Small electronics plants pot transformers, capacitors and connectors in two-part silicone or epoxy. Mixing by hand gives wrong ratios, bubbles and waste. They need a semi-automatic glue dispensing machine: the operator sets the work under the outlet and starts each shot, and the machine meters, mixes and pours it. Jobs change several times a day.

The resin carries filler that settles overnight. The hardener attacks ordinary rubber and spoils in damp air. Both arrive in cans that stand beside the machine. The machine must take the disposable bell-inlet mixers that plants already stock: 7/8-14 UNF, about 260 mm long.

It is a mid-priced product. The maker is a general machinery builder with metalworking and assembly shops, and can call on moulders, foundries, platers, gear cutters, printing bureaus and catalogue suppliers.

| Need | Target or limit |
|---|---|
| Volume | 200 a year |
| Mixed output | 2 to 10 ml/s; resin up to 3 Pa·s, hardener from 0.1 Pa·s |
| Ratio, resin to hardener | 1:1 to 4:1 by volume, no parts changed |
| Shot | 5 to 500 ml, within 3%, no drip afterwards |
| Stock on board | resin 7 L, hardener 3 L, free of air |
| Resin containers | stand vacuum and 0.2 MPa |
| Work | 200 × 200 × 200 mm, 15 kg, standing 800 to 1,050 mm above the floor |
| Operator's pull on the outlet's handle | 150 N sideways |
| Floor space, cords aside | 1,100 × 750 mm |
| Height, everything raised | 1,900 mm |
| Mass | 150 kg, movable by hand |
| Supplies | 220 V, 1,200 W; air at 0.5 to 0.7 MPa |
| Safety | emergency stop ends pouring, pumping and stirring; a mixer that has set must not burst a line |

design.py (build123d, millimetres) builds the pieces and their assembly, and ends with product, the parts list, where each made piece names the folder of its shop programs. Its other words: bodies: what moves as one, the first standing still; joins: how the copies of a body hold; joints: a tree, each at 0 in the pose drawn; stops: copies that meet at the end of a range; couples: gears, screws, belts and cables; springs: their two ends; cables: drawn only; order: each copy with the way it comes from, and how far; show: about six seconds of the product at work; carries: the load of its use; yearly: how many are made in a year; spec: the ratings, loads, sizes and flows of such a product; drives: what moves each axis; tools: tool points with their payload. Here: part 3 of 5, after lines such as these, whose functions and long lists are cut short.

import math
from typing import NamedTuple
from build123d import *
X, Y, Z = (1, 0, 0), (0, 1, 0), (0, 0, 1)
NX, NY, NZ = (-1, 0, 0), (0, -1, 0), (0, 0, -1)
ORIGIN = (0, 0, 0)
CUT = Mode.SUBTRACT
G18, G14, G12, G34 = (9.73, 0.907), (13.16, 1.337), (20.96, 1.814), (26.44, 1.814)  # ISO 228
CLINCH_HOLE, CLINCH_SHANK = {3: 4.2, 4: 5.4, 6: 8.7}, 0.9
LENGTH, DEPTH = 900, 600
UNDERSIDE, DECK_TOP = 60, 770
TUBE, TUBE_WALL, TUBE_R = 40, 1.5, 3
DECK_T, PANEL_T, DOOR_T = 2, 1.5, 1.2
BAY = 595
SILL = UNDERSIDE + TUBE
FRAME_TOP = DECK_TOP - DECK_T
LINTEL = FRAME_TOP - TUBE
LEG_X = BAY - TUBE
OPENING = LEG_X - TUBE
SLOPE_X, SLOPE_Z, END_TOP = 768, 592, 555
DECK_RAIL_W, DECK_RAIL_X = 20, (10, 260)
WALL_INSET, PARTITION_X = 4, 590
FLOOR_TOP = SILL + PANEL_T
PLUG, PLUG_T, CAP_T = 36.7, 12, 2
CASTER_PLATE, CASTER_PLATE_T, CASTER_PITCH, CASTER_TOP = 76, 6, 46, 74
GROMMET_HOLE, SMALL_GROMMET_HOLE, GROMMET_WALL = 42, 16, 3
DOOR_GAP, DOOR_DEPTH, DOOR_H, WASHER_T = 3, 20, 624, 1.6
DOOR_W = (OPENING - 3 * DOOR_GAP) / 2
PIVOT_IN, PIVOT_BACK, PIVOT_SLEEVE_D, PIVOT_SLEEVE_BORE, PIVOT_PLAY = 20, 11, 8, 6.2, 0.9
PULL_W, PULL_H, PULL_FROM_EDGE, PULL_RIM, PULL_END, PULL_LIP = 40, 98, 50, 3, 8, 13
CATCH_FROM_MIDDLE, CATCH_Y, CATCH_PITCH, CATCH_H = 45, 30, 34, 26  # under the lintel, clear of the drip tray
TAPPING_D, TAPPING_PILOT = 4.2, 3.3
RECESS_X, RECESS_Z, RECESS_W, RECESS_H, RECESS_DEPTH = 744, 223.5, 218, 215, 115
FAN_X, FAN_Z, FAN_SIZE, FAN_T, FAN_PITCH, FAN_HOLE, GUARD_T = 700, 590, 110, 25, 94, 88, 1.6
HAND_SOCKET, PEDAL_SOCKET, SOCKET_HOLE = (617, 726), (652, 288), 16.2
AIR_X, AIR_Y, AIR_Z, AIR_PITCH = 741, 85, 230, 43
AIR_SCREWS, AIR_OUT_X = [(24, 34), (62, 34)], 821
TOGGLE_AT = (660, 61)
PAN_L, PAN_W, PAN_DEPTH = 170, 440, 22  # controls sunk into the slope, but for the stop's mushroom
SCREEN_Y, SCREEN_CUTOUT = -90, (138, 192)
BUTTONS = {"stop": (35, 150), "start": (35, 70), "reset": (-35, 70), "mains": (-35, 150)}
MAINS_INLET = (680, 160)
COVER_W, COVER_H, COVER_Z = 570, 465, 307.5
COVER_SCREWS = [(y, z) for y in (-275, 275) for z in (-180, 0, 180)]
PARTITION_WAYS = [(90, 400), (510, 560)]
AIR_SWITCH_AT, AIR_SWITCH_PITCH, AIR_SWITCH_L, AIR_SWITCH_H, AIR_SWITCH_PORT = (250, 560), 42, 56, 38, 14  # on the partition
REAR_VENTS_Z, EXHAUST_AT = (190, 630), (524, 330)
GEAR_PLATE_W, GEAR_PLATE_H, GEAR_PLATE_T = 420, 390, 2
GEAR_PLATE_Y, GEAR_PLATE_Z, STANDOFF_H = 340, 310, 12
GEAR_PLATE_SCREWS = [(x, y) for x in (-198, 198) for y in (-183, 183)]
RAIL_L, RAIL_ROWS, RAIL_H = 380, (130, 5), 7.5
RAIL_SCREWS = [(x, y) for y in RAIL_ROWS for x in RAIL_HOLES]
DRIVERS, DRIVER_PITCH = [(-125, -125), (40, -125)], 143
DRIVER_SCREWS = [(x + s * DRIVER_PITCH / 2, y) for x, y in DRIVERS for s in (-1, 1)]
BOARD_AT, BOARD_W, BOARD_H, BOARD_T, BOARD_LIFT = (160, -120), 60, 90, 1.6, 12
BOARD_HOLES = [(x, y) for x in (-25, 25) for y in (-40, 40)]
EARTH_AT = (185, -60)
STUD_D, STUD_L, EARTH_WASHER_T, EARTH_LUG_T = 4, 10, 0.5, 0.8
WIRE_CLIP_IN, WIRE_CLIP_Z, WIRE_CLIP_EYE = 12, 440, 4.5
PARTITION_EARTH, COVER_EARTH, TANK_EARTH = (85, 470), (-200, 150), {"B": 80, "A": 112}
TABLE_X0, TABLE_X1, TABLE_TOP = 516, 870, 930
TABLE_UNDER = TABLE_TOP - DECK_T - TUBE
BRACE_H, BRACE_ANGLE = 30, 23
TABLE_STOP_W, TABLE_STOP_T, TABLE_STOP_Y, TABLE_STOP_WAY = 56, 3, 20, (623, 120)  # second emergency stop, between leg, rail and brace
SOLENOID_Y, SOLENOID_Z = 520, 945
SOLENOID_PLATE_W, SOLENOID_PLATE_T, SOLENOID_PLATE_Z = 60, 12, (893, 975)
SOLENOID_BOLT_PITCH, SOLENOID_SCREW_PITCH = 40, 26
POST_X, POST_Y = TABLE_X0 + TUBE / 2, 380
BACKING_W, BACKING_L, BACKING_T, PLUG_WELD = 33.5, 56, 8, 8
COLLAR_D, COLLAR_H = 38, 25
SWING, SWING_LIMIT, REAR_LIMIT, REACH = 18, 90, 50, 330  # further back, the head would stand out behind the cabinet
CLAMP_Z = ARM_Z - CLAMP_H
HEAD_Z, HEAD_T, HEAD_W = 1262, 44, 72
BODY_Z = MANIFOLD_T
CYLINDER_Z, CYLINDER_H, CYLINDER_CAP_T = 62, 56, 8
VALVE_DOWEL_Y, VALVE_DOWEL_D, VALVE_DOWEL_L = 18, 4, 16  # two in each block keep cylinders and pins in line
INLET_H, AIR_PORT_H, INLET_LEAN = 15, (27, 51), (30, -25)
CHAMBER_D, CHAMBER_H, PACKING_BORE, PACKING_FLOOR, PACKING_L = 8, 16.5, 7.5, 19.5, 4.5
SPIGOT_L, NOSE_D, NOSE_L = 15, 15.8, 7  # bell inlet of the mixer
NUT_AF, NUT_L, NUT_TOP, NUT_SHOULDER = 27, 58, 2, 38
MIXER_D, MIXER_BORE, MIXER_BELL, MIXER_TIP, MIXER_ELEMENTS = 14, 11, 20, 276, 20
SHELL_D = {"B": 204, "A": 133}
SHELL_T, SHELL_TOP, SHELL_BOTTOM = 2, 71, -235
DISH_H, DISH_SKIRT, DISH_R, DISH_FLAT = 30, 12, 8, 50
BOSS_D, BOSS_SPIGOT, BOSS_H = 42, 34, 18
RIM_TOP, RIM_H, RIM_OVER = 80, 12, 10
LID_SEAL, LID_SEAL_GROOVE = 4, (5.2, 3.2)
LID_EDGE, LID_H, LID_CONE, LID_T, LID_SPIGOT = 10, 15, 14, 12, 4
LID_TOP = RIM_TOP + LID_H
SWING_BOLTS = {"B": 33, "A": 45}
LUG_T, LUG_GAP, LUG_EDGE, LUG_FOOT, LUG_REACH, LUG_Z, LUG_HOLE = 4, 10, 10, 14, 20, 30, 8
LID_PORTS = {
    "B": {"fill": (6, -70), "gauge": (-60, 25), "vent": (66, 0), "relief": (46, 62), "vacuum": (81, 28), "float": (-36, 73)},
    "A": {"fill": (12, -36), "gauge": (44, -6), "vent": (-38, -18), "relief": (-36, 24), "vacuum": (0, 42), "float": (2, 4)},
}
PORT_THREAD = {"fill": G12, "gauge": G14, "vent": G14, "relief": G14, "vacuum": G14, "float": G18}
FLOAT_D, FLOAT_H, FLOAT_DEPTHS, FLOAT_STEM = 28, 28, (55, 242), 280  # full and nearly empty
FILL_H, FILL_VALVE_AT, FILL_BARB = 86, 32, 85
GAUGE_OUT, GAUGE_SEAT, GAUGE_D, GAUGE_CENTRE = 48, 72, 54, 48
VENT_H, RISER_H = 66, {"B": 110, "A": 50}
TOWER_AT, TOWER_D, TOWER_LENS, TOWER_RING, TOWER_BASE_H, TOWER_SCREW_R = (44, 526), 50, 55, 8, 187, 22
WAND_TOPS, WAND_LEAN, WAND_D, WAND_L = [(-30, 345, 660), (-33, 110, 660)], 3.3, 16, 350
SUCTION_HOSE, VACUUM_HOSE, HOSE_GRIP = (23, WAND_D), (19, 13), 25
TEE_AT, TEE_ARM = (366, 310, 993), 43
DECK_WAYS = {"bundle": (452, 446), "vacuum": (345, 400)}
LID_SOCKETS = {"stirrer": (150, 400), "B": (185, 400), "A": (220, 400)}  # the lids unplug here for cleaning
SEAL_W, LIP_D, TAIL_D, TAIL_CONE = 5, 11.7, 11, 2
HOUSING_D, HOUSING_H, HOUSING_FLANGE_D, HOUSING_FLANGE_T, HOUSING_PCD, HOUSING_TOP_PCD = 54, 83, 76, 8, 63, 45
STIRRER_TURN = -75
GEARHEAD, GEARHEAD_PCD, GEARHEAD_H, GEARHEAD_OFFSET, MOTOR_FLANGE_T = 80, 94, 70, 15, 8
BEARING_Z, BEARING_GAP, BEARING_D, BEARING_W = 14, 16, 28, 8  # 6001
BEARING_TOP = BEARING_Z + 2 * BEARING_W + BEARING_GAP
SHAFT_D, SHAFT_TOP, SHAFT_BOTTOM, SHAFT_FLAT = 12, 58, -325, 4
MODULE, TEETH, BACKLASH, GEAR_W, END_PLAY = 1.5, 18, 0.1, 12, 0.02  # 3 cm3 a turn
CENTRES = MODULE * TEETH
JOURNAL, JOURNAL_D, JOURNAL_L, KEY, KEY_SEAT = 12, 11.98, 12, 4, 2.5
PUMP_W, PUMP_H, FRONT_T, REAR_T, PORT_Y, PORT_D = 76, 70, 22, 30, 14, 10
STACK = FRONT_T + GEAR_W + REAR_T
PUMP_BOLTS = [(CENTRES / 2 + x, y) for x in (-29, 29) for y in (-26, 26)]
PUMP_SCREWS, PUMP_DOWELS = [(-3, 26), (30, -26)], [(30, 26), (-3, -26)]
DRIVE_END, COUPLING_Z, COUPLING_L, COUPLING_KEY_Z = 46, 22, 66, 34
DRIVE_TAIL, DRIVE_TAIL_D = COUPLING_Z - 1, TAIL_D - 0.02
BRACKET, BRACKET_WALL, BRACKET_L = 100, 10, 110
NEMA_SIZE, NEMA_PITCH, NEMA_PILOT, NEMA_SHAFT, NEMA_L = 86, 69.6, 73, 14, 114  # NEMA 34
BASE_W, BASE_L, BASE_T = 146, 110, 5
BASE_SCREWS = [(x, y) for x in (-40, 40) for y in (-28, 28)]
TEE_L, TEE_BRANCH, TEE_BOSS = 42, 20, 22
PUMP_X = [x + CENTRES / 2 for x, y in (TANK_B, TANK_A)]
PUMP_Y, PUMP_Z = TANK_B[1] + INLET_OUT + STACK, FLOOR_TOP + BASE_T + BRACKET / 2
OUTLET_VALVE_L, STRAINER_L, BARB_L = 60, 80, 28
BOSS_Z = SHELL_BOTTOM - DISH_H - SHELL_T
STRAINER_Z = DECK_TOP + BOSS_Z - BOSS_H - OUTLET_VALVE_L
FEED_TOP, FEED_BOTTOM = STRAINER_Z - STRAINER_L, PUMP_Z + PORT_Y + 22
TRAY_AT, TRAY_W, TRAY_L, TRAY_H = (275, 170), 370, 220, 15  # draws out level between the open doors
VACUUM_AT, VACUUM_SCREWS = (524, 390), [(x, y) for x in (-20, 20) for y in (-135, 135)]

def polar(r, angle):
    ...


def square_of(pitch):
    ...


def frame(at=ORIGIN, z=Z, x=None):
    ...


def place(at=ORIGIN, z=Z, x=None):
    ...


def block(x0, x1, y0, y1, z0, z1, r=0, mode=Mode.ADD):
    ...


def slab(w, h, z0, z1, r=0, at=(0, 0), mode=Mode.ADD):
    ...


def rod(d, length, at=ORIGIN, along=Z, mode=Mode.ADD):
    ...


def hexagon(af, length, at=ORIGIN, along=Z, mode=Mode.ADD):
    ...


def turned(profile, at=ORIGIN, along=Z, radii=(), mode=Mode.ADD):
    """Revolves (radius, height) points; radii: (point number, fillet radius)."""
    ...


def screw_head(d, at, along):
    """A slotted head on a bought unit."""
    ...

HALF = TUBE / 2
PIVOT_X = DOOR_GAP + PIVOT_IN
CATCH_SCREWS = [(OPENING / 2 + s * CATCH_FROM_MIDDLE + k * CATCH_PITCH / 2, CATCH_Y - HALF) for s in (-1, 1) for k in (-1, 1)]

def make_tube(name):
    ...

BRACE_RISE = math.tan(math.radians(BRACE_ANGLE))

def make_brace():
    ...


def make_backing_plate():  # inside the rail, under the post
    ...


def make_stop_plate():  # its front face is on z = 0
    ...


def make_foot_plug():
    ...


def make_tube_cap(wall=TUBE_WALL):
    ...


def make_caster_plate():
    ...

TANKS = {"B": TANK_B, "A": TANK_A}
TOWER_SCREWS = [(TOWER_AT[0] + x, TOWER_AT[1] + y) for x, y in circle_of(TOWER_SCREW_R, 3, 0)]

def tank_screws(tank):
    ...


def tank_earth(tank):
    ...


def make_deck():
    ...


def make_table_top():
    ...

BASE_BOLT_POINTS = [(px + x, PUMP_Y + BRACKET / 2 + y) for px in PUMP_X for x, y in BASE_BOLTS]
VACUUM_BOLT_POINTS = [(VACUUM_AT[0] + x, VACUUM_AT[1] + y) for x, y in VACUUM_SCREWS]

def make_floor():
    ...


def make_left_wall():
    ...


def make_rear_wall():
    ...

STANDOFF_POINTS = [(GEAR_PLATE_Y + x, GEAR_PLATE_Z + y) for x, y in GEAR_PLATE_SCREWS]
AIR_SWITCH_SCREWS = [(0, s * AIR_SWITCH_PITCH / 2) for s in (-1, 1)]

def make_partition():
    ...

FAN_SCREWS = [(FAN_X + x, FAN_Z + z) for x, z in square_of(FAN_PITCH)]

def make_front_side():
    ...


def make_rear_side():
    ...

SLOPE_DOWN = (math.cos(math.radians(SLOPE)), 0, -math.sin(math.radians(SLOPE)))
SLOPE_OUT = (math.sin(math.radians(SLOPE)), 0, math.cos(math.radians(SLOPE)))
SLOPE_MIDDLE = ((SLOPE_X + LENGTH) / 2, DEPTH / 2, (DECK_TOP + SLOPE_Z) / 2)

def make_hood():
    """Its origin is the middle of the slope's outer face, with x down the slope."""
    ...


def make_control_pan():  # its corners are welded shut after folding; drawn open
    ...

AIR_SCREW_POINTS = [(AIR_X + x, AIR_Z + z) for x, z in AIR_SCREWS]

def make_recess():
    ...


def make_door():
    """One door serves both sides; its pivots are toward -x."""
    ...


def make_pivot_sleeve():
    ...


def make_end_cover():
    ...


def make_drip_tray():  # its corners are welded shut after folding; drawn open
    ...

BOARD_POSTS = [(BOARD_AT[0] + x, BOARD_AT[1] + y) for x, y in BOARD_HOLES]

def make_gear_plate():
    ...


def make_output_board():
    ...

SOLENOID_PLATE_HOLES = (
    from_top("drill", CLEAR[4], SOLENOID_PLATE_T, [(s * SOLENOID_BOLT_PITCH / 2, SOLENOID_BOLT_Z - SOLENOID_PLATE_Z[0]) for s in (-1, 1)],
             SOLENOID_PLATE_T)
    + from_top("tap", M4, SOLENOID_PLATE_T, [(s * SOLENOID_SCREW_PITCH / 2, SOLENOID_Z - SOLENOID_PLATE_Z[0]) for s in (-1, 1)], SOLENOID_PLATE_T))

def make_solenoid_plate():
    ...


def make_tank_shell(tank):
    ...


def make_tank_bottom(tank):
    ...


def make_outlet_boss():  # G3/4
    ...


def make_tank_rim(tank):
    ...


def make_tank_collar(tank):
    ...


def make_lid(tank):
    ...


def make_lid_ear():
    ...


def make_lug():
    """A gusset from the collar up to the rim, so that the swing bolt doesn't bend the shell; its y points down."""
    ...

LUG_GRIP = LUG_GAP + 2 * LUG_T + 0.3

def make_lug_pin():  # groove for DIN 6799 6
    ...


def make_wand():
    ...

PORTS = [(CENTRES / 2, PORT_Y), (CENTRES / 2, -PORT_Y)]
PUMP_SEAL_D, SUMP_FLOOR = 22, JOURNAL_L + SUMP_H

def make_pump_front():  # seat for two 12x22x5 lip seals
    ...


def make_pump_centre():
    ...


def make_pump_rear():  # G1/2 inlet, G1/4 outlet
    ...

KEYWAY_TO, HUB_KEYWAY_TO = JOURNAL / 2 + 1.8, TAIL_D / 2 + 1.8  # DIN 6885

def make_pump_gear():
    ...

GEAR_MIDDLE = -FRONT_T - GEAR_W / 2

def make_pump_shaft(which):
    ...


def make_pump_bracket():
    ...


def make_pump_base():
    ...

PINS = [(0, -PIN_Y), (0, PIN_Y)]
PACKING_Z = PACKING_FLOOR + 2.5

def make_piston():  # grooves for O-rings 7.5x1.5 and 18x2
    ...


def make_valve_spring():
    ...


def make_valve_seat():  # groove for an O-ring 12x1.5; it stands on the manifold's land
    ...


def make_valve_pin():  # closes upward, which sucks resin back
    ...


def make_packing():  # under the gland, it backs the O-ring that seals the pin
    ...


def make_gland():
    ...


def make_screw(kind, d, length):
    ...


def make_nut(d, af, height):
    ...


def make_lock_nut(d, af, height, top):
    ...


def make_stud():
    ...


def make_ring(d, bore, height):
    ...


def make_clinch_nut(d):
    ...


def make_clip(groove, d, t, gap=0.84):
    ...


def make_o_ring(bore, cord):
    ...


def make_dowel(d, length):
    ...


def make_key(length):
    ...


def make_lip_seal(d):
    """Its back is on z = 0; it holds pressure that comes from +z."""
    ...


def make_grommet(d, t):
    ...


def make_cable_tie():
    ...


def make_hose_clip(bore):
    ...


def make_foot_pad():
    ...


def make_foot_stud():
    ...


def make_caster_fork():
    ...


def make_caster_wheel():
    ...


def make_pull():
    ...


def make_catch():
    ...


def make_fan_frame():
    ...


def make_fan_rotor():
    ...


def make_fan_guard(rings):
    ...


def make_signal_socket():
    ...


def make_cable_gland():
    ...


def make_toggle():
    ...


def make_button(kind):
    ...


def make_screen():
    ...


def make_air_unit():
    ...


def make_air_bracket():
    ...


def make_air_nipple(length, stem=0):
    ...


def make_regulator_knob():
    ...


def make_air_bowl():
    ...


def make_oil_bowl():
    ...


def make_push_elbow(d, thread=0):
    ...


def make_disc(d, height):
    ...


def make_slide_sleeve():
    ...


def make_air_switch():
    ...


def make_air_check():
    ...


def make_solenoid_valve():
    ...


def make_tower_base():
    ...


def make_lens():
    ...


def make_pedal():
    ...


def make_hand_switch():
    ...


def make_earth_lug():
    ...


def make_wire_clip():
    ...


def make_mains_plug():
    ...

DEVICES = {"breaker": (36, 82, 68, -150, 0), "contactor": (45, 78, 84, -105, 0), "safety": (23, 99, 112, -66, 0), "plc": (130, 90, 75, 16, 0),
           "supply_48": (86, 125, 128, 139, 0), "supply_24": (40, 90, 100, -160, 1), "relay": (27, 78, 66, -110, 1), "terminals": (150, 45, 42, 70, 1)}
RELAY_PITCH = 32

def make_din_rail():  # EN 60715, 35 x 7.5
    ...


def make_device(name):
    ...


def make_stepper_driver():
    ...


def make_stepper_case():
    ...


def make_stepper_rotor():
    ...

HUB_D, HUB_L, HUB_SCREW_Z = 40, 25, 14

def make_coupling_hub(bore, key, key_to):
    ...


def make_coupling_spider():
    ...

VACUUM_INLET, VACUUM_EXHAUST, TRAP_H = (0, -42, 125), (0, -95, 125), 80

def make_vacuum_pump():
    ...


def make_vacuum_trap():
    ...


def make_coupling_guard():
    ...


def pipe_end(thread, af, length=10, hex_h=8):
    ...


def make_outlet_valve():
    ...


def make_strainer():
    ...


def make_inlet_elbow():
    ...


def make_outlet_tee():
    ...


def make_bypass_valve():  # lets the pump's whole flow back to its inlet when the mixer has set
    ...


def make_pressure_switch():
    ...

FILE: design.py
def make_float_switch():
    with BuildPart() as part:
        rod(G18[0], LID_T)
        hexagon(14, 5, along=NZ)
        rod(8, FLOAT_STEM, along=NZ)
        for depth in FLOAT_DEPTHS:
            turned([(0, 0), (FLOAT_D / 2, 0), (FLOAT_D / 2, FLOAT_H), (0, FLOAT_H)], (0, 0, -depth), NZ, radii=[(1, 6), (2, 6)])
    return part.part


def make_fill_valve():
    with BuildPart() as part:
        pipe_end(G12, 24, hex_h=12)
        rod(22, FILL_H - 10)
        slab(26, 26, FILL_H - 14, FILL_H + 13, r=5)
        hexagon(25, 44, (0, -10, FILL_H), NY)
        rod(31, 24, (0, 12 - FILL_VALVE_AT, FILL_H), NY)
        rod(SUCTION_HOSE[1], FILL_BARB, (0, 0, FILL_H), NY)
        rod(11, 22, (0, -FILL_VALVE_AT, FILL_H))
        rod(14, FILL_H + 17, (0, 0, -10), mode=CUT)
        rod(13, FILL_VALVE_AT - 8, (0, 0, FILL_H), NY, CUT)
        rod(13, FILL_BARB - FILL_VALVE_AT - 8, (0, -FILL_BARB, FILL_H), Y, CUT)
    return part.part


def make_fill_lever():
    with BuildPart() as part:
        with BuildSketch(Plane.XZ):
            Polygon((-8, 0), (10, 0), (18, 7), (82, 5), (82, 10), (16, 12), (8, 3), (-8, 3), align=None)
        extrude(amount=8, both=True)
    return part.part


def make_gauge_pipe():
    level = 40
    with BuildPart() as part:
        pipe_end(G14, 17, hex_h=22)
        slab(15, 15, 22, level + 7.5, r=2)
        rod(13, GAUGE_OUT, (0, 0, level), X)
        hexagon(15, 8, (GAUGE_OUT / 2, 0, level), X)
        slab(14, 14, level - 7, GAUGE_SEAT - 14, r=2, at=(GAUGE_OUT, 0))
        hexagon(18, 14, (GAUGE_OUT, 0, GAUGE_SEAT), NZ)
        rod(7, level + 13, (0, 0, -10), mode=CUT)
        rod(6, GAUGE_OUT, (0, 0, level), X, CUT)
        rod(7, GAUGE_SEAT - level + 3, (GAUGE_OUT, 0, GAUGE_SEAT), NZ, CUT)
        rod(G14[0], 11, (GAUGE_OUT, 0, GAUGE_SEAT), NZ, CUT)
    return part.part


def make_gauge_case():
    r = GAUGE_D / 2
    with BuildPart() as part:
        turned([(0, -11), (r, -11), (r, 15), (r - 2, 15), (r - 2, 10), (0, 10)], (0, 0, GAUGE_CENTRE), Y, radii=[(1, 3)])
        block(-10, 10, -13, -10, GAUGE_CENTRE - 20, GAUGE_CENTRE - 5)
        for x in (-4.5, 4.5):
            screw_head(5, (x, -13, GAUGE_CENTRE - 14), NY)
        rod(3, 2, (0, -11, GAUGE_CENTRE + 14), Y, CUT)
        slab(14, 14, 0, GAUGE_CENTRE - r + 3)
        rod(G14[0], 10, along=NZ)
    return part.part


def make_vent_valve():
    with BuildPart() as part:
        pipe_end(G14, 17, hex_h=16)
        rod(15, VENT_H - 14)
        rod(19, 20, (0, 0, 28))
        hexagon(17, 14, (0, 0, VENT_H), NZ)
        rod(8, 22, (0, 0, 38), X)
        rod(7, 42, (0, 0, -10), mode=CUT)
        rod(7, VENT_H - 44, (0, 0, VENT_H), NZ, CUT)
        rod(G14[0], 11, (0, 0, VENT_H), NZ, CUT)
    return part.part


def make_vent_handle():
    with BuildPart() as part:
        rod(13, 9, (22, 0, 38), X)
        block(25, 33, -17, 17, 35, 41, r=2)
    return part.part


def make_silencer():
    with BuildPart() as part:
        pipe_end(G14, 14, 8, 3)
        turned([(0, 3), (5.5, 3), (5, 15), (0, 15)])
    return part.part


DRYER_CAP_H, DRYER_TUBE_H = 40, 70


def make_dryer_cap(top):
    with BuildPart() as part:
        turned([(4, 0), (10, 0), (10, 5), (26, 12), (26, DRYER_CAP_H), (22, DRYER_CAP_H), (22, 28), (4, 14)], radii=[(3, 22)])
        rod(G14[0], 9, along=Z if top else NZ, mode=CUT if top else Mode.ADD)
        rod(8, 20, (0, 0, -9), mode=CUT)
    return part.part


def make_relief_valve():
    with BuildPart() as part:
        pipe_end(G14, 17, hex_h=30)
        turned([(0, 30), (9, 30), (9, 60), (6, 65), (0, 65)])
    return part.part


def make_riser(tank):
    height = RISER_H[tank]
    with BuildPart() as part:
        pipe_end(G14, 19, hex_h=14)
        rod(18, height - 10)
        hexagon(19, 10, (0, 0, height), NZ)
        rod(VACUUM_HOSE[1], height + BARB_L)
        rod(8, height + BARB_L + 10, (0, 0, -10), mode=CUT)
    return part.part


def make_hose_tee():
    with BuildPart() as part:
        rod(20, 34, (-17, 0, 0), X)
        rod(17, 17, along=NZ)
        for along in (X, NX, NZ):
            rod(VACUUM_HOSE[1], TEE_ARM, along=along)
        rod(9, 2 * TEE_ARM, (-TEE_ARM, 0, 0), X, CUT)
        rod(8, TEE_ARM, along=NZ, mode=CUT)
    return part.part


def make_hose(size, start, stations, end):
    """start and end: the tip of each hose tail, pointing out of it."""
    (a, a_way), (b, b_way) = ((at.position, at.z_axis.direction) for at in (start, end))
    with BuildPart() as part:
        with BuildLine() as line:
            Line(a - a_way * HOSE_GRIP, a)
            Spline(a, *stations, b, tangents=(a_way, -b_way), tangent_scalars=(1, 1))
            Line(b, b - b_way * HOSE_GRIP)
        with BuildSketch(Plane(a - a_way * HOSE_GRIP, z_dir=a_way)):
            Circle(size[0] / 2)
            Circle(size[1] / 2, mode=CUT)
        sweep(path=line.wire())
    return part.part


def make_eye_bolt():
    with BuildPart() as part:
        rod(18, 9, (0, -4.5, 0), Y)
        rod(8, RIM_TOP + LID_EDGE - LUG_Z + 10)
        rod(LUG_HOLE, 9, (0, -4.5, 0), Y, CUT)
    return part.part


def make_ring_nut():
    with BuildPart() as part:
        turned([(0, 0), (10, 0), (10, 2), (7.5, 9), (0, 9)])
        with Locations(frame((0, 0, 22), Y)):
            Torus(16, 3.8)
        rod(8, 14, mode=CUT)
    return part.part


def make_knob_screw():
    with BuildPart() as part:
        turned([(0, 0), (2.4, 0), (3, 0.6), (3, 16), (7, 16), (9, 20), (9, 32), (7, 34), (0, 34)])
        with Locations((0, 0, 28)), PolarLocations(10, 8):
            Cylinder(2, 14, mode=CUT)
    return part.part


HOSE_TAIL, ELBOW_OUT = 55, 17


def make_hose_elbow():
    with BuildPart() as part:
        pipe_end(G14, 17, 9)
        slab(15, 15, 8, ELBOW_OUT + 8, r=2)
        rod(11, 20, (0, 0, ELBOW_OUT), Y)
        hexagon(16, 13, (0, 14, ELBOW_OUT), Y)
        rod(13, HOSE_TAIL - 27, (0, 27, ELBOW_OUT), Y)
        rod(7, ELBOW_OUT + 13, (0, 0, -9), mode=CUT)
        rod(6, HOSE_TAIL, (0, 0, ELBOW_OUT), Y, CUT)
    return part.part


MIXER_NECK, ELEMENT_L = NUT_TOP + NUT_SHOULDER, 10.5


def make_mixer_tube():
    nose, bore = SPIGOT_L + NOSE_L, MIXER_BORE / 2
    with BuildPart() as part:
        turned([(NOSE_D / 2, -SPIGOT_L), (MIXER_BELL / 2, -SPIGOT_L), (MIXER_BELL / 2, -MIXER_NECK), (MIXER_D / 2, -MIXER_NECK),
                (MIXER_D / 2, 20 - MIXER_TIP),
                (3, -MIXER_TIP), (2, -MIXER_TIP), (bore, 20 - MIXER_TIP), (bore, 4 - MIXER_NECK), (NOSE_D / 2, -nose - 4)])
    return part.part


def make_mixer_core():
    """Left- and right-handed elements, each a half turn, set square to the last."""
    with BuildPart() as part:
        for k in range(MIXER_ELEMENTS):
            blade = Face(Wire.make_rect(MIXER_BORE - 0.3, 1.4, frame((0, 0, 20 - MIXER_TIP + k * ELEMENT_L), Z, (Y if k % 2 else X))))
            add(Solid.extrude_linear_with_rotation(blade, blade.center(), (0, 0, ELEMENT_L), 180 if k % 2 else -180))
    return part.part


# ---------------------------------------------------------------- places

def spot(location, point=ORIGIN):
    return tuple(round(v, 3) for v in (location * Pos(*point)).position)


def way(location, direction):
    return tuple(round(a - b, 5) for a, b in zip((location * Pos(*direction)).position, location.position))


SIDES = (HALF, DEPTH - HALF)
END_SIDES = (HALF + PANEL_T, DEPTH - HALF - PANEL_T)
LOW, HIGH, TABLE_MID = UNDERSIDE + HALF, LINTEL + HALF, TABLE_UNDER + HALF
FEET = [(HALF, y) for y in SIDES] + [(LENGTH - HALF, y) for y in END_SIDES]
CASTER_IN = TUBE + CASTER_PLATE / 2
CASTERS = ([place((CASTER_IN, y, CASTER_TOP), Z, NX) for y in (CASTER_IN, DEPTH - CASTER_IN)]
           + [place((LENGTH - CASTER_IN, y, CASTER_TOP)) for y in (CASTER_IN + PANEL_T, DEPTH - CASTER_IN - PANEL_T)])
BRACE_RUN, BRACE_SINE = polar(1, BRACE_ANGLE)
BRACES = [place((BAY, y, TABLE_UNDER - (TABLE_X1 - BAY) * BRACE_RISE), (-BRACE_SINE, 0, BRACE_RUN),
                (BRACE_RUN, 0, BRACE_SINE)) * Pos(Z=BRACE_H / 2) for y in SIDES]
DOOR_Z = SILL + WASHER_T + DOOR_H / 2
DOORS = [place((TUBE + DOOR_GAP + DOOR_W / 2, 0, DOOR_Z), Y, X), place((LEG_X - DOOR_GAP - DOOR_W / 2, 0, DOOR_Z), Y, NX)]
PIVOTS = [TUBE + PIVOT_X, LEG_X - PIVOT_X]
PIVOT_SEATS = [place((x, PIVOT_BACK, DOOR_Z - s * (DOOR_H / 2 - DOOR_T)), (0, 0, s)) for x in PIVOTS for s in (1, -1)]
ON_SLOPE = place(SLOPE_MIDDLE, SLOPE_OUT, SLOPE_DOWN)
PAN = ON_SLOPE * Pos(Z=-PAN_DEPTH - PANEL_T)
BUTTON_SEATS = {name: PAN * Pos(x, y, PANEL_T) for name, (x, y) in BUTTONS.items()}
TABLE_STOP = place((BAY + TABLE_STOP_W / 2, TABLE_STOP_Y, TABLE_UNDER - TABLE_STOP_W / 2), NY)
FAN = place((FAN_X, PANEL_T, FAN_Z), Y)
AIR = Pos(AIR_X, AIR_Y, AIR_Z)
AIR_SWITCH = place((PARTITION_X, *AIR_SWITCH_AT), NX, Y)
AIR_CHECK = AIR_SWITCH * place((AIR_SWITCH_L / 2, 0, AIR_SWITCH_PORT), X)
LID_SOCKET = {name: Pos(x, y, DECK_TOP) for name, (x, y) in LID_SOCKETS.items()}
SIGNAL_SOCKETS = [place((HAND_SOCKET[0], 0, HAND_SOCKET[1]), NY), place((PEDAL_SOCKET[0], RECESS_DEPTH, PEDAL_SOCKET[1]), NY)]
INLET_GLAND = place((MAINS_INLET[0], DEPTH, MAINS_INLET[1]), Y)
COVER = place((LENGTH, DEPTH / 2, COVER_Z), X, Y)
GEAR = place((PARTITION_X + STANDOFF_H, GEAR_PLATE_Y, GEAR_PLATE_Z), X, Y)
ON_GEAR = GEAR * Pos(Z=GEAR_PLATE_T)
ON_RAIL = {name: ON_GEAR * Pos(x, RAIL_ROWS[row], RAIL_H) for name, (w, h, d, x, row) in DEVICES.items()}
BOARD = GEAR * Pos(*BOARD_AT, BOARD_LIFT)
# Each stud stands in its sheet's far face: electrical plate, partition, end cover, both doors
EARTH_STUDS = [(GEAR * Pos(EARTH_AT), GEAR_PLATE_T), (place((PARTITION_X, *PARTITION_EARTH), X), PANEL_T),
               (COVER * place((*COVER_EARTH, DOOR_T), NZ), DOOR_T),
               *[(place(spot(at, (-DOOR_W / 2, 0, PIVOT_BACK)), way(at, X), (0, s, 0)), DOOR_T) for at, s in zip(DOORS, (1, -1))]]
EARTH_SEATS = [at * Pos(Z=t) for at, t in EARTH_STUDS] + [Pos(*at, FRAME_TOP) * Pos(tank_earth(tank)) * Rot(Z=TANK_EARTH[tank] + 90) * Rot(X=180) for tank, at in TANKS.items()]
EARTH_LUGS = [at * Pos(Z=EARTH_WASHER_T) for at in EARTH_SEATS]
WIRE_CLIPS = [place((x, TUBE, WIRE_CLIP_Z), Y) for x in (TUBE - WIRE_CLIP_IN, LEG_X + WIRE_CLIP_IN)]
SOLENOID_PLATE = place((TABLE_X0, SOLENOID_Y, SOLENOID_PLATE_Z[0]), NX, NY)
SOLENOID = SOLENOID_PLATE * Pos(0, SOLENOID_Z - SOLENOID_PLATE_Z[0], SOLENOID_PLATE_T)
TOWER = Pos(*TOWER_AT, DECK_TOP)
TANK = {tank: Pos(x, y, DECK_TOP) for tank, (x, y) in TANKS.items()}
PORT = {port: [TANK[tank] * Pos(*LID_PORTS[tank][port], LID_TOP) for tank in TANKS] for port in PORT_THREAD}
SWINGS = [(TANK[tank] * Rot(Z=SWING_BOLTS[tank] + k * 90), SHELL_D[tank] / 2) for tank in TANKS for k in range(4)]
LUG_FEET = [at * Pos(math.sqrt(r ** 2 - (LUG_GAP / 2) ** 2), 0, LUG_Z) for at, r in SWINGS]
LUG_PINS = [at * place((LUG_REACH, -LUG_GAP / 2 - LUG_T, 0), Y) for at in LUG_FEET]
RING_TURNS = (35, -70, 0, 20, 30, 60, 100, 110)
GAUGE_PIPES = [at * Rot(Z=turn) for at, turn in zip(PORT["gauge"], (180, 0))]
GAUGES = [Pos(spot(at, (GAUGE_OUT, 0, GAUGE_SEAT))) for at in GAUGE_PIPES]
VENTS = [at * Rot(Z=turn) for at, turn in zip(PORT["vent"], (0, 180))]
DRYER = PORT["vent"][1] * Pos(Z=VENT_H)
DRYER_TOP = DRYER * Pos(Z=2 * DRYER_CAP_H + DRYER_TUBE_H)
STIRRER = TANK["B"] * Pos(Z=LID_TOP) * Rot(Z=STIRRER_TURN)
GEARMOTOR = STIRRER * Pos(Z=HOUSING_H + MOTOR_FLANGE_T)
BEARING_SEATS = [STIRRER * Pos(Z=z) for z in (BEARING_Z, BEARING_TOP - BEARING_W)]
PUMPS = [place((x, PUMP_Y, PUMP_Z), Y, NX) for x in PUMP_X]
IDLER = Pos(X=CENTRES) * Rot(Z=180 / TEETH)
PUMP_HUB, MOTOR_HUB = Pos(Z=COUPLING_Z), place((0, 0, COUPLING_Z + COUPLING_L), NZ)
PUMP_BASES = [Pos(x, PUMP_Y + BRACKET / 2, FLOOR_TOP) for x in PUMP_X]
PUMP_INLETS = [place(spot(at, (*PORTS[0], -STACK)), NY) for at in PUMPS]
PUMP_OUTLETS = [place(spot(at, (*PORTS[1], -STACK)), NY, branch) for at, branch in zip(PUMPS, (X, NX))]
BYPASSES = [at * place((-TEE_BOSS, 0, TEE_BRANCH), NX, NY) for at in PUMP_OUTLETS]
POST = Pos(POST_X, POST_Y, TABLE_TOP)
COLLAR = Pos(POST_X, POST_Y, CLAMP_Z - COLLAR_H)
ARM = Pos(POST_X, POST_Y, 0) * Rot(Z=SWING)
HEAD = ARM * Pos(REACH, 0, HEAD_Z)
VALVES = [HEAD * Pos(x, y, 0) for x, y in PINS]
HEAD_INLETS = [HEAD * place((0, s * HEAD_W / 2, BODY_Z + INLET_H), (0, s, 0), (-s, 0, 0)) * Rot(Z=-s * lean) for s, lean in zip((-1, 1), INLET_LEAN)]
HEAD_AIR = [HEAD * place((0, -HEAD_W / 2, CYLINDER_Z + z), NY) * Rot(Z=turn) for z, turn in zip(AIR_PORT_H, (40, 0))]
GLAND_Z = BODY_Z + PACKING_Z + PACKING_L
CAP_Z = CYLINDER_Z + CYLINDER_H
PEDAL_AT, HAND_SWITCH_AT, PLUG_AT = (560, 400, 0), (610, 500, DECK_TOP), (560, 540, 0)
WANDS = [Pos(at) * Rot(Y=-WAND_LEAN) for at in WAND_TOPS]
FILL_TAILS = [at * place((0, -FILL_BARB, FILL_H), NY, Z) for at in PORT["fill"]]
RISER_TAILS = [at * place((0, 0, RISER_H[tank] + BARB_L), Z, Y) for at, tank in zip(PORT["vacuum"], TANKS)]
TEE_TAILS = [Pos(TEE_AT) * place(Vector(along) * TEE_ARM, along, Y) for along in (NX, X, NZ)]
VACUUM = Pos(*VACUUM_AT, FLOOR_TOP)
PUMP_TAIL = VACUUM * Pos(VACUUM_INLET) * Pos(Z=TRAP_H + BARB_L)

HOSES = {
    "suction B": (SUCTION_HOSE, FILL_TAILS[0], [(130, 12, 920), (104, -5, 878), (69, 5, 857), (41, 33, 868), (35, 60, 902), (49, 90, 939),
                                                (66, 140, 958), (72, 240, 952),
                                                (64, 330, 925), (18, 382, 865), (-17, 375, 790)], WANDS[0]),
    "suction A": (SUCTION_HOSE, FILL_TAILS[1], [(393, 52, 934), (376, 34, 894), (332, 35, 859), (258, 45, 837), (191, 55, 847), (135, 65, 876),
                                                (82, 85, 897), (44, 100, 890),
                                                (8, 108, 855), (-22, 110, 790)], WANDS[1]),
    "vacuum B": (VACUUM_HOSE, RISER_TAILS[0], [(218, 246, 1033), (240, 258, 1043), (270, 282, 1024), (295, 302, 1001)], TEE_TAILS[0]),
    "vacuum A": (VACUUM_HOSE, RISER_TAILS[1], [(381, 257, 977), (403, 259, 1007), (432, 270, 1019), (451, 292, 1008), (438, 309, 995)], TEE_TAILS[1]),
    "vacuum line": (VACUUM_HOSE, TEE_TAILS[2], [(358, 345, 890), (346, 394, 820), (*DECK_WAYS["vacuum"], DECK_TOP), (350, 400, 700), (420, 385, 560),
                                                (505, 355, 430)], PUMP_TAIL),
}
BUNDLE = [((*DECK_WAYS["bundle"], 1105), (0.06, -0.05, 1)), ((460, 440, 1190), (0.13, -0.1, 1)), ((473, 426, 1262), (0.3, -0.35, 1)),
          ((516, 358, 1335), (0.75, -0.45, 1)), ((569, 351, 1384), (1.1, 0.1, 1)), ((595, 356, 1405), (1.4, 0.3, 1)), ((618, 363, 1420), (1.7, 0.6, 1))]
STANDING_TIES = 3  # the others lie on the arch, which goes with the arm
TIES = [place(at, along, Vector(Y).cross(Vector(along))) for at, along in BUNDLE]

if __name__ == "__main__":
    corner_post, table_leg, rear_rail, cross_rail, deck_rail, bay_rail, end_rail, table_rail = map(
        make_tube, ("corner_post", "table_leg", "rear_rail", "cross_rail", "deck_rail", "bay_rail", "end_rail", "table_rail"))
    brace, foot_plug, tube_cap, caster_plate, door = make_brace(), make_foot_plug(), make_tube_cap(), make_caster_plate(), make_door()
    lug, lug_pin, lid_ear, outlet_boss, wand = make_lug(), make_lug_pin(), make_lid_ear(), make_outlet_boss(), make_wand()
    pump_front, pump_centre, pump_rear, pump_gear = make_pump_front(), make_pump_centre(), make_pump_rear(), make_pump_gear()
    drive_shaft, idler_shaft, bracket, pump_base = make_pump_shaft("drive"), make_pump_shaft("idler"), make_pump_bracket(), make_pump_base()
    piston, valve_seat, valve_pin, packing, gland = make_piston(), make_valve_seat(), make_valve_pin(), make_packing(), make_gland()
    cap = {(d, length): make_screw("cap", d, length) for d, lengths in ((4, (10, 12, 16, 20, 30, 35)), (5, (8, 12, 14, 20, 85)), (6, (10, 12, 20, 30, 50, 75))) for length in lengths}
    sunk_m4, sunk_m5, button_m4, set_m5 = make_screw("sunk", 4, 16), make_screw("sunk", 5, 14), make_screw("button", 4, 8), make_screw("set", 5, 6)
    button_m6, hub_screw, long_tapping = make_screw("button", 6, 50), make_screw("set", 5, 12), make_screw("pan", TAPPING_D, 19)
    pan_m3, short_pan_m4, pan_m4, tapping = make_screw("pan", 3, 6), make_screw("pan", 4, 6), make_screw("pan", 4, 8), make_screw("pan", TAPPING_D, 9.5)
    nut_m4, nut_m5, nut_m12, thin_m4 = make_lock_nut(4, 7, 3.2, 5), make_lock_nut(5, 8, 4.7, 6.2), make_nut(12, 18, 10.8), make_nut(4, 7, 2)
    panel_nut, button_nut, clinch_m4, clinch_m6 = make_nut(16, 19, 3), make_nut(22, 27, 5), make_clinch_nut(4), make_clinch_nut(6)
    foot_pad, foot_stud, fork, wheel, pull, catch = make_foot_pad(), make_foot_stud(), make_caster_fork(), make_caster_wheel(), make_pull(), make_catch()
    washer, plate_post, board_post = make_ring(16, 8.4, WASHER_T), make_ring(CLINCH_HOLE[6], 6, STANDOFF_H), make_ring(CLINCH_HOLE[3], 3, BOARD_LIFT)
    deck_grommet, wall_grommet, signal_socket, push_button = make_grommet(GROMMET_HOLE, DECK_T), make_grommet(GROMMET_HOLE, PANEL_T), make_signal_socket(), make_button("push")
    small_grommet, pivot_sleeve, coupling_guard = make_grommet(SMALL_GROMMET_HOLE, PANEL_T), make_pivot_sleeve(), make_coupling_guard()
    stop_button = make_button("stop")
    air_elbow, head_elbow, hose_elbow = make_push_elbow(14), make_push_elbow(10, 5), make_hose_elbow()
    lens, tower_ring = make_lens(), make_disc(TOWER_D, TOWER_RING)
    din_rail, relay, driver = make_din_rail(), make_device("relay"), make_stepper_driver()
    eye_bolt, ring_nut, lug_clip = make_eye_bolt(), make_ring_nut(), make_clip(6, 12.3, 0.7)
    outlet_valve, strainer, feed_hose = make_outlet_valve(), make_strainer(), make_ring(26, 19, FEED_TOP - FEED_BOTTOM)
    feed_clip, suction_clip, vacuum_clip, cable_tie = make_hose_clip(26), make_hose_clip(SUCTION_HOSE[0]), make_hose_clip(VACUUM_HOSE[0]), make_cable_tie()
    float_switch, fill_valve, fill_lever = make_float_switch(), make_fill_valve(), make_fill_lever()
    gauge_pipe, gauge_case, gauge_dial = make_gauge_pipe(), make_gauge_case(), make_disc(GAUGE_D - 4, 3)
    vent_valve, vent_handle, silencer, relief = make_vent_valve(), make_vent_handle(), make_silencer(), make_relief_valve()
    inner_ring, outer_ring = make_ring(17.1, SHAFT_D, BEARING_W), make_ring(BEARING_D, 17.2, BEARING_W)
    gear_key, coupling_key, dowel, pump_seal = make_key(10), make_key(18), make_dowel(6, 50), make_lip_seal(PUMP_SEAL_D)
    pump_hub, motor_hub, spider = make_coupling_hub(TAIL_D, KEY, HUB_KEYWAY_TO), make_coupling_hub(NEMA_SHAFT, 5, 9.3), make_coupling_spider()
    stepper_case, stepper_rotor = make_stepper_case(), make_stepper_rotor()
    inlet_elbow, outlet_tee, pressure_switch = make_inlet_elbow(), make_outlet_tee(), make_pressure_switch()
    pin_ring, stem_ring, piston_ring, cap_ring = make_o_ring(4, 2), make_o_ring(7.5, 1.5), make_o_ring(18, 2), make_o_ring(23, 2)
    stud, earth_washer, earth_lug = make_stud(), make_ring(8, 4.3, EARTH_WASHER_T), make_earth_lug()
    seat_ring, tank_washer, wire_clip = make_o_ring(12, 1.5), make_ring(10, 5.3, 1), make_wire_clip()
    stirrer_seal, bypass_valve, valve_spring, valve_dowel = make_lip_seal(24), make_bypass_valve(), make_valve_spring(), make_dowel(VALVE_DOWEL_D, VALVE_DOWEL_L)
    key_seat = Pos(X=JOURNAL / 2 - KEY_SEAT)

    assembly = Compound(children=[
        *[place((HALF, y, UNDERSIDE), X, Z) * corner_post for y in SIDES],  # Corner post
        *[place((LEG_X + HALF, y, UNDERSIDE), X, Z) * table_leg for y in SIDES],  # Table leg
        place((LENGTH - HALF, END_SIDES[0], UNDERSIDE), X, Z) * make_tube("front_end_post"),  # Front end post-1
        place((LENGTH - HALF, END_SIDES[1], UNDERSIDE), X, Z) * make_tube("rear_end_post"),  # Rear end post-1
        Pos(TUBE, HALF, LOW) * make_tube("door_sill"),  # Door sill-1
        place((LEG_X, HALF, HIGH), NZ, NX) * make_tube("door_lintel"),  # Door lintel-1
        *[Pos(TUBE, SIDES[1], z) * rear_rail for z in (LOW, HIGH)],  # Rear rail
        *[place((x, TUBE, LOW), Z, Y) * cross_rail for x in (HALF, *PUMP_X, LEG_X + HALF)],  # Cross rail
        *[place((x, TUBE, z), Z, Y) * cross_rail for x, z in ((LEG_X + HALF, HIGH), (TABLE_X1 - HALF, TABLE_MID))],  # Cross rail
        *[place((x, TUBE, HIGH), Z, Y) * deck_rail for x in DECK_RAIL_X],  # Deck rail
        *[Pos(BAY, y, LOW) * bay_rail for y in END_SIDES],  # Bay rail
        *[place((LENGTH - HALF, TUBE + PANEL_T, z), Z, Y) * end_rail for z in (LOW, END_TOP - HALF)],  # End rail
        *[Pos(TABLE_X0, y, TABLE_MID) * table_rail for y in SIDES],  # Table rail
        place((POST_X, TUBE, TABLE_MID), Z, Y) * make_tube("post_rail"),  # Post rail-1
        Pos(POST_X, POST_Y, TABLE_UNDER + TUBE - TUBE_WALL - BACKING_T) * make_backing_plate(),  # Backing plate-1
        *[at * brace for at in BRACES],  # Brace
        TABLE_STOP * make_stop_plate(),  # Stop plate-1
        *[place((x, y, TABLE_MID), X) * tube_cap for y in SIDES for x in (TABLE_X0, TABLE_X1 - CAP_T)],  # Tube cap
        *[Pos(x, y, UNDERSIDE) * foot_plug for x, y in FEET],  # Foot plug
        *[at * caster_plate for at in CASTERS],  # Caster plate
        Pos(Z=SILL) * make_floor(),  # Floor-1
        Pos(Z=FRAME_TOP) * make_deck(),  # Deck-1
        Pos(TABLE_X0, 0, TABLE_TOP - DECK_T) * make_table_top(),  # Table top-1
        place((WALL_INSET, 0, 0), X, Y) * make_left_wall(),  # Left wall-1
        place((0, DEPTH - WALL_INSET, 0), NY) * make_rear_wall(),  # Rear wall-1
        place((PARTITION_X, 0, 0), X, Y) * make_partition(),  # Partition-1
        place((0, PANEL_T, 0), NY) * make_front_side(),  # Front side-1
        place((0, DEPTH, 0), NY) * make_rear_side(),  # Rear side-1
        ON_SLOPE * make_hood(),  # Hood-1
        PAN * make_control_pan(),  # Control pan-1
        place((RECESS_X, RECESS_DEPTH + PANEL_T, RECESS_Z), NY) * make_recess(),  # Air recess-1
        COVER * make_end_cover(),  # End cover-1
        *[COVER * Pos(x, y, DOOR_T) * tapping for x, y in COVER_SCREWS],  # Cover screw
        *[Pos(x, y, 0) * foot_pad for x, y in FEET],  # Foot pad
        *[Pos(x, y, 0) * foot_stud for x, y in FEET],  # Foot stud
        *[place((x, y, UNDERSIDE), NZ) * nut_m12 for x, y in FEET],  # Foot nut
        *[at * fork for at in CASTERS],  # Caster fork
        *[at * wheel for at in CASTERS],  # Caster wheel
        *[at * place((x, y, -3), NZ) * cap[6, 10] for at in CASTERS for x, y in square_of(CASTER_PITCH)],  # Caster screw
        *[at * door for at in DOORS],  # Door
        *[at * Pos(X=DOOR_W / 2 - PULL_FROM_EDGE) * pull for at in DOORS],  # Door pull
        *[at * clinch_m6 for at in PIVOT_SEATS],  # Pivot nut
        *[at * Pos(Z=4) * cap[6, 12] for at in PIVOT_SEATS[1::2]],  # Top pivot
        *[place((x, PIVOT_BACK, UNDERSIDE - PIVOT_PLAY), NZ) * button_m6 for x in PIVOTS],  # Bottom pivot
        *[Pos(x, PIVOT_BACK, UNDERSIDE - PIVOT_PLAY) * pivot_sleeve for x in PIVOTS],  # Pivot sleeve
        *[Pos(x, PIVOT_BACK, SILL) * washer for x in PIVOTS],  # Pivot washer
        *[place((TUBE + OPENING / 2 + s * CATCH_FROM_MIDDLE, CATCH_Y, LINTEL), NZ, NX) * catch for s in (-1, 1)],  # Door catch
        *[place((TUBE + x, HALF + y, LINTEL - 2), NZ) * tapping for x, y in CATCH_SCREWS],  # Catch screw
        *[place((x, y, SILL), NZ) * clinch_m6 for x, y in BASE_BOLT_POINTS + VACUUM_BOLT_POINTS],  # Floor nut
        *[Pos(x, y, FRAME_TOP) * deck_grommet for x, y in DECK_WAYS.values()],  # Deck grommet
        *[place((PARTITION_X, y, z), X) * wall_grommet for y, z in PARTITION_WAYS],  # Partition grommet
        Pos(AIR_OUT_X, AIR_Y, RECESS_Z + RECESS_H / 2 + PANEL_T) * Rot(X=180) * small_grommet,  # Tube grommet-1
        place((EXHAUST_AT[0], DEPTH - WALL_INSET - DOOR_T, EXHAUST_AT[1]), Y) * small_grommet,  # Tube grommet-2
        Pos(*TABLE_STOP_WAY, DECK_TOP - PANEL_T) * small_grommet,  # Tube grommet-3
        Pos(*TRAY_AT, FLOOR_TOP) * make_drip_tray(),  # Drip tray-1

        FAN * make_fan_frame(),  # Fan frame-1
        FAN * make_fan_rotor(),  # Fan rotor-1
        place((FAN_X, 0, FAN_Z), NY) * make_fan_guard(range(22, 51, 7)),  # Fan guard-1
        FAN * Pos(Z=FAN_T) * make_fan_guard(range(6, 55, 8)),  # Inner fan guard-1
        *[place((x, -GUARD_T, z), NY) * cap[4, 35] for x, z in FAN_SCREWS],  # Fan screw
        *[place((x, PANEL_T + FAN_T + GUARD_T, z), Y) * nut_m4 for x, z in FAN_SCREWS],  # Fan nut
        *[at * signal_socket for at in SIGNAL_SOCKETS],  # Signal socket
        INLET_GLAND * make_cable_gland(),  # Mains gland-1
        *[at * place((0, 0, -PANEL_T), NZ) * panel_nut for at in SIGNAL_SOCKETS],  # Panel nut
        LID_SOCKET["stirrer"] * signal_socket,  # Stirrer socket-1
        *[LID_SOCKET[tank] * signal_socket for tank in TANKS],  # Float socket
        *[at * place((0, 0, -DECK_T), NZ) * panel_nut for at in LID_SOCKET.values()],  # Panel nut
        INLET_GLAND * place((0, 0, -PANEL_T), NZ) * make_nut(16, 20, 5),  # Gland nut-1
        Pos(*TOGGLE_AT, DECK_TOP - PANEL_T) * make_toggle(),  # Mode switch-1
        Pos(*TOGGLE_AT, DECK_TOP) * make_nut(12, 15, 3),  # Mode switch nut-1
        PAN * place((0, SCREEN_Y, PANEL_T), NZ) * make_screen(),  # Touch screen-1
        *[at * stop_button for at in (BUTTON_SEATS["stop"], TABLE_STOP)],  # Emergency stop
        BUTTON_SEATS["start"] * push_button,  # Start button-1
        BUTTON_SEATS["reset"] * push_button,  # Reset button-1
        BUTTON_SEATS["mains"] * make_button("mains"),  # Main switch-1
        *[at * place((0, 0, -t), NZ) * button_nut for at, t in [*[(seat, PANEL_T) for seat in BUTTON_SEATS.values()], (TABLE_STOP, TABLE_STOP_T)]],  # Button nut
        AIR * make_air_unit(),  # Air unit-1
        AIR * make_air_bracket(),  # Air unit bracket-1
        AIR * place((-16.5, 0, 0), NX) * make_air_nipple(18.5, 38),  # Air inlet nipple-1
        AIR * place((AIR_PITCH + 15.5, 0, 0), X) * make_air_nipple(AIR_OUT_X - AIR_X - AIR_PITCH - 23.5),  # Air outlet nipple-1
        AIR * make_regulator_knob(),  # Regulator knob-1
        AIR * Pos(AIR_PITCH, 0, 17) * make_disc(14, 19),  # Oil dome-1
        AIR * make_air_bowl(),  # Air bowl-1
        AIR * Pos(X=AIR_PITCH) * make_oil_bowl(),  # Oil bowl-1
        AIR * place((0, -19, -6), NY) * make_disc(21, 4),  # Air gauge-1
        AIR * place((-65, 0, 0), X) * make_slide_sleeve(),  # Slide valve-1
        AIR * place((-73, 0, 0), NX, Z) * Rot(Z=-135) * air_elbow,  # Air elbow-1
        AIR * place((AIR_OUT_X - AIR_X - 8, 0, 0), X, Y) * air_elbow,  # Air elbow-2
        *[place((x, RECESS_DEPTH + PANEL_T, z), Y) * clinch_m4 for x, z in AIR_SCREW_POINTS],  # Air unit nut
        *[place((x, RECESS_DEPTH - 2, z), NY) * button_m4 for x, z in AIR_SCREW_POINTS],  # Air unit screw
        AIR_SWITCH * make_air_switch(),  # Air switch-1
        *[AIR_SWITCH * Pos(x, y, 2) * tapping for x, y in AIR_SWITCH_SCREWS],  # Air switch screw
        AIR_CHECK * make_air_check(),  # Air check valve-1
        SOLENOID_PLATE * make_solenoid_plate(),  # Solenoid plate-1
        SOLENOID * make_solenoid_valve(),  # Solenoid valve-1
        *[SOLENOID * Pos(s * SOLENOID_SCREW_PITCH / 2, 0, 22) * cap[4, 30] for s in (-1, 1)],  # Solenoid screw
        *[SOLENOID_PLATE * Pos(h.at) * long_tapping for h in SOLENOID_PLATE_HOLES[:2]],  # Solenoid plate screw
        TOWER * make_tower_base(),  # Tower base-1
        TOWER * Pos(Z=TOWER_BASE_H) * lens,  # Green lamp-1
        TOWER * Pos(Z=TOWER_BASE_H + TOWER_LENS + TOWER_RING) * lens,  # Amber lamp-1
        TOWER * Pos(Z=TOWER_BASE_H + 2 * (TOWER_LENS + TOWER_RING)) * lens,  # Red lamp-1
        *[TOWER * Pos(Z=TOWER_BASE_H + TOWER_LENS + k * (TOWER_LENS + TOWER_RING)) * tower_ring for k in range(3)],  # Tower ring
        *[place((x, y, FRAME_TOP), NZ) * cap[4, 10] for x, y in TOWER_SCREWS],  # Tower screw
        Pos(PEDAL_AT) * make_pedal(),  # Pedal-1
        Pos(HAND_SWITCH_AT) * make_hand_switch(),  # Hand switch-1
        Pos(PLUG_AT) * Rot(Z=90) * make_mains_plug(),  # Mains plug-1

        *[place((PARTITION_X, y, z), X) * plate_post for y, z in STANDOFF_POINTS],  # Plate standoff
        GEAR * make_gear_plate(),  # Electrical plate-1
        *[ON_GEAR * Pos(x, y) * cap[6, 10] for x, y in GEAR_PLATE_SCREWS],  # Plate screw
        *[GEAR * place((x, y, 0), NZ) * clinch_m4 for x, y in RAIL_SCREWS + DRIVER_SCREWS],  # Plate nut
        *[ON_GEAR * Pos(Y=y) * din_rail for y in RAIL_ROWS],  # DIN rail
        *[ON_GEAR * Pos(x, y, 1) * short_pan_m4 for x, y in RAIL_SCREWS],  # Rail screw
        ON_RAIL["breaker"] * make_device("breaker"),  # Circuit breaker-1
        ON_RAIL["contactor"] * make_device("contactor"),  # Contactor-1
        ON_RAIL["safety"] * make_device("safety"),  # Safety relay-1
        ON_RAIL["plc"] * make_device("plc"),  # PLC-1
        *[ON_RAIL["relay"] * Pos(X=k * RELAY_PITCH) * relay for k in range(2)],  # Motor relay
        ON_RAIL["supply_24"] * make_device("supply_24"),  # Control supply-1
        ON_RAIL["supply_48"] * make_device("supply_48"),  # Drive supply-1
        ON_RAIL["terminals"] * make_device("terminals"),  # Terminal strip-1
        *[ON_GEAR * Pos(x, y) * driver for x, y in DRIVERS],  # Stepper driver
        *[ON_GEAR * Pos(x, y, 4) * pan_m4 for x, y in DRIVER_SCREWS],  # Driver screw
        *[at * stud for at, t in EARTH_STUDS],  # Earth stud
        *[at * earth_washer for at in EARTH_SEATS],  # Earth lock washer
        *[at * earth_lug for at in EARTH_LUGS],  # Earth lug
        *[at * Pos(Z=EARTH_LUG_T) * nut_m4 for at in EARTH_LUGS[:len(EARTH_STUDS)]],  # Earth nut
        *[at * Pos(Z=EARTH_LUG_T) * pan_m4 for at in EARTH_LUGS[len(EARTH_STUDS):]],  # Earth screw
        *[at * wire_clip for at in WIRE_CLIPS],  # Cable clip
        *[GEAR * Pos(x, y) * board_post for x, y in BOARD_POSTS],  # Board standoff
        BOARD * make_output_board(),  # Output board-1
        *[BOARD * Pos(x, y, BOARD_T) * pan_m3 for x, y in BOARD_HOLES],  # Board screw
        VACUUM * make_vacuum_pump(),  # Vacuum pump-1
        VACUUM * Pos(VACUUM_INLET) * make_vacuum_trap(),  # Vacuum trap-1
        *[Pos(x, y, FLOOR_TOP + 5) * cap[6, 12] for x, y in VACUUM_BOLT_POINTS],  # Vacuum pump screw

        *[at * pump_base for at in PUMP_BASES],  # Pump base
        *[Pos(x, y, FLOOR_TOP + BASE_T) * cap[6, 12] for x, y in BASE_BOLT_POINTS],  # Base bolt
        *[at * place((x, y, 0), NZ) * sunk_m5 for at in PUMP_BASES for x, y in BASE_SCREWS],  # Base screw
        *[at * bracket for at in PUMPS],  # Pump bracket
        *[at * Pos(Z=-FRONT_T) * pump_front for at in PUMPS],  # Pump front plate
        *[at * Pos(Z=-FRONT_T - GEAR_W) * pump_centre for at in PUMPS],  # Pump centre plate
        *[at * Pos(Z=-STACK) * pump_rear for at in PUMPS],  # Pump port plate
        *[at * shift * Pos(Z=END_PLAY / 2 - FRONT_T - GEAR_W) * pump_gear for at in PUMPS for shift in (Pos(), IDLER)],  # Pump gear
        *[at * drive_shaft for at in PUMPS],  # Drive shaft
        *[at * IDLER * idler_shaft for at in PUMPS],  # Idler shaft
        *[at * shift * key_seat * Pos(Z=GEAR_MIDDLE) * gear_key for at in PUMPS for shift in (Pos(), IDLER)],  # Gear key
        *[at * Pos(TAIL_D / 2 - KEY_SEAT, 0, COUPLING_KEY_Z) * coupling_key for at in PUMPS],  # Coupling key
        *[at * Pos(x, y, 9 - 50) * dowel for at in PUMPS for x, y in PUMP_DOWELS],  # Pump dowel
        *[at * place((0, 0, -SEAL_W), facing) * pump_seal for at in PUMPS for facing in (NZ, Z)],  # Pump seal
        *[at * place((x, y, -STACK), NZ) * cap[6, 50] for at in PUMPS for x, y in PUMP_SCREWS],  # Pump screw
        *[at * place((x, y, -STACK), NZ) * cap[6, 75] for at in PUMPS for x, y in PUMP_BOLTS],  # Pump bolt
        *[at * PUMP_HUB * pump_hub for at in PUMPS],  # Pump hub
        *[at * Pos(Z=COUPLING_Z + HUB_L) * spider for at in PUMPS],  # Coupling spider
        *[at * MOTOR_HUB * motor_hub for at in PUMPS],  # Motor hub
        *[at * hub * place((-d / 2 - 12, 0, HUB_SCREW_Z), NX) * hub_screw for at in PUMPS for hub, d in ((PUMP_HUB, DRIVE_TAIL_D), (MOTOR_HUB, NEMA_SHAFT))],  # Hub screw
        *[at * place((s * BRACKET_L / 2, 0, BRACKET / 2), (s, 0, 0)) * coupling_guard for at in PUMPS for s in (-1, 1)],  # Coupling guard
        *[at * Pos(Z=BRACKET) * stepper_case for at in PUMPS],  # Stepper motor
        *[at * Pos(Z=BRACKET) * stepper_rotor for at in PUMPS],  # Stepper rotor
        *[at * Pos(x, y, BRACKET + 10) * cap[6, 20] for at in PUMPS for x, y in square_of(NEMA_PITCH)],  # Motor screw
        *[at * inlet_elbow for at in PUMP_INLETS],  # Inlet elbow
        *[at * outlet_tee for at in PUMP_OUTLETS],  # Outlet tee
        *[at * Pos(Z=TEE_L) * pressure_switch for at in PUMP_OUTLETS],  # Pressure switch
        *[at * bypass_valve for at in BYPASSES],  # Bypass valve
        *[Pos(x, y, FEED_BOTTOM) * feed_hose for x, y in TANKS.values()],  # Feed hose
        *[Pos(x, y, z) * feed_clip for x, y in TANKS.values() for z in (FEED_BOTTOM + 8, FEED_TOP - 17)],  # Feed hose clip

        TANK["B"] * Pos(Z=SHELL_BOTTOM) * make_tank_shell("B"),  # Tank B shell-1
        TANK["A"] * Pos(Z=SHELL_BOTTOM) * make_tank_shell("A"),  # Tank A shell-1
        TANK["B"] * Pos(Z=SHELL_BOTTOM - DISH_H) * make_tank_bottom("B"),  # Tank B bottom-1
        TANK["A"] * Pos(Z=SHELL_BOTTOM - DISH_H) * make_tank_bottom("A"),  # Tank A bottom-1
        TANK["B"] * Pos(Z=RIM_TOP - RIM_H) * make_tank_rim("B"),  # Tank B rim-1
        TANK["A"] * Pos(Z=RIM_TOP - RIM_H) * make_tank_rim("A"),  # Tank A rim-1
        TANK["B"] * make_tank_collar("B"),  # Tank B collar-1
        TANK["A"] * make_tank_collar("A"),  # Tank A collar-1
        TANK["B"] * Pos(Z=RIM_TOP) * make_lid("B"),  # Tank B lid-1
        TANK["A"] * Pos(Z=RIM_TOP) * make_lid("A"),  # Tank A lid-1
        TANK["B"] * Pos(Z=RIM_TOP - LID_SEAL_GROOVE[1] / 2) * make_o_ring(SHELL_D["B"] - 2 * SHELL_T, LID_SEAL),  # Lid seal B-1
        TANK["A"] * Pos(Z=RIM_TOP - LID_SEAL_GROOVE[1] / 2) * make_o_ring(SHELL_D["A"] - 2 * SHELL_T, LID_SEAL),  # Lid seal A-1
        *[at * Pos(Z=BOSS_Z) * outlet_boss for at in TANK.values()],  # Outlet boss
        *[TANK[tank] * place((x, y, -DECK_T), NZ) * tank_washer for tank in TANKS for x, y in tank_screws(tank)],  # Tank washer
        *[TANK[tank] * place((x, y, -DECK_T - 1), NZ) * cap[5, 8] for tank in TANKS for x, y in tank_screws(tank)],  # Tank screw
        *[at * place((0, y, 0), Y) * lug for at in LUG_FEET for y in (-LUG_GAP / 2 - LUG_T, LUG_GAP / 2)],  # Lug
        *[at * lug_pin for at in LUG_PINS],  # Lug pin
        *[at * Pos(Z=LUG_GRIP + 0.05) * Rot(Z=180) * lug_clip for at in LUG_PINS],  # Lug clip
        *[at * Pos(X=LUG_REACH) * eye_bolt for at in LUG_FEET],  # Eye bolt
        *[at * Pos(r + RIM_OVER, 0, RIM_TOP) * lid_ear for at, r in SWINGS],  # Lid ear
        *[at * Pos(LUG_REACH, 0, RIM_TOP + LID_EDGE - LUG_Z) * Rot(Z=turn) * ring_nut for at, turn in zip(LUG_FEET, RING_TURNS)],  # Ring nut
        *[at * Pos(Z=BOSS_Z - BOSS_H) * outlet_valve for at in TANK.values()],  # Outlet valve
        *[Pos(x, y, STRAINER_Z) * strainer for x, y in TANKS.values()],  # Strainer
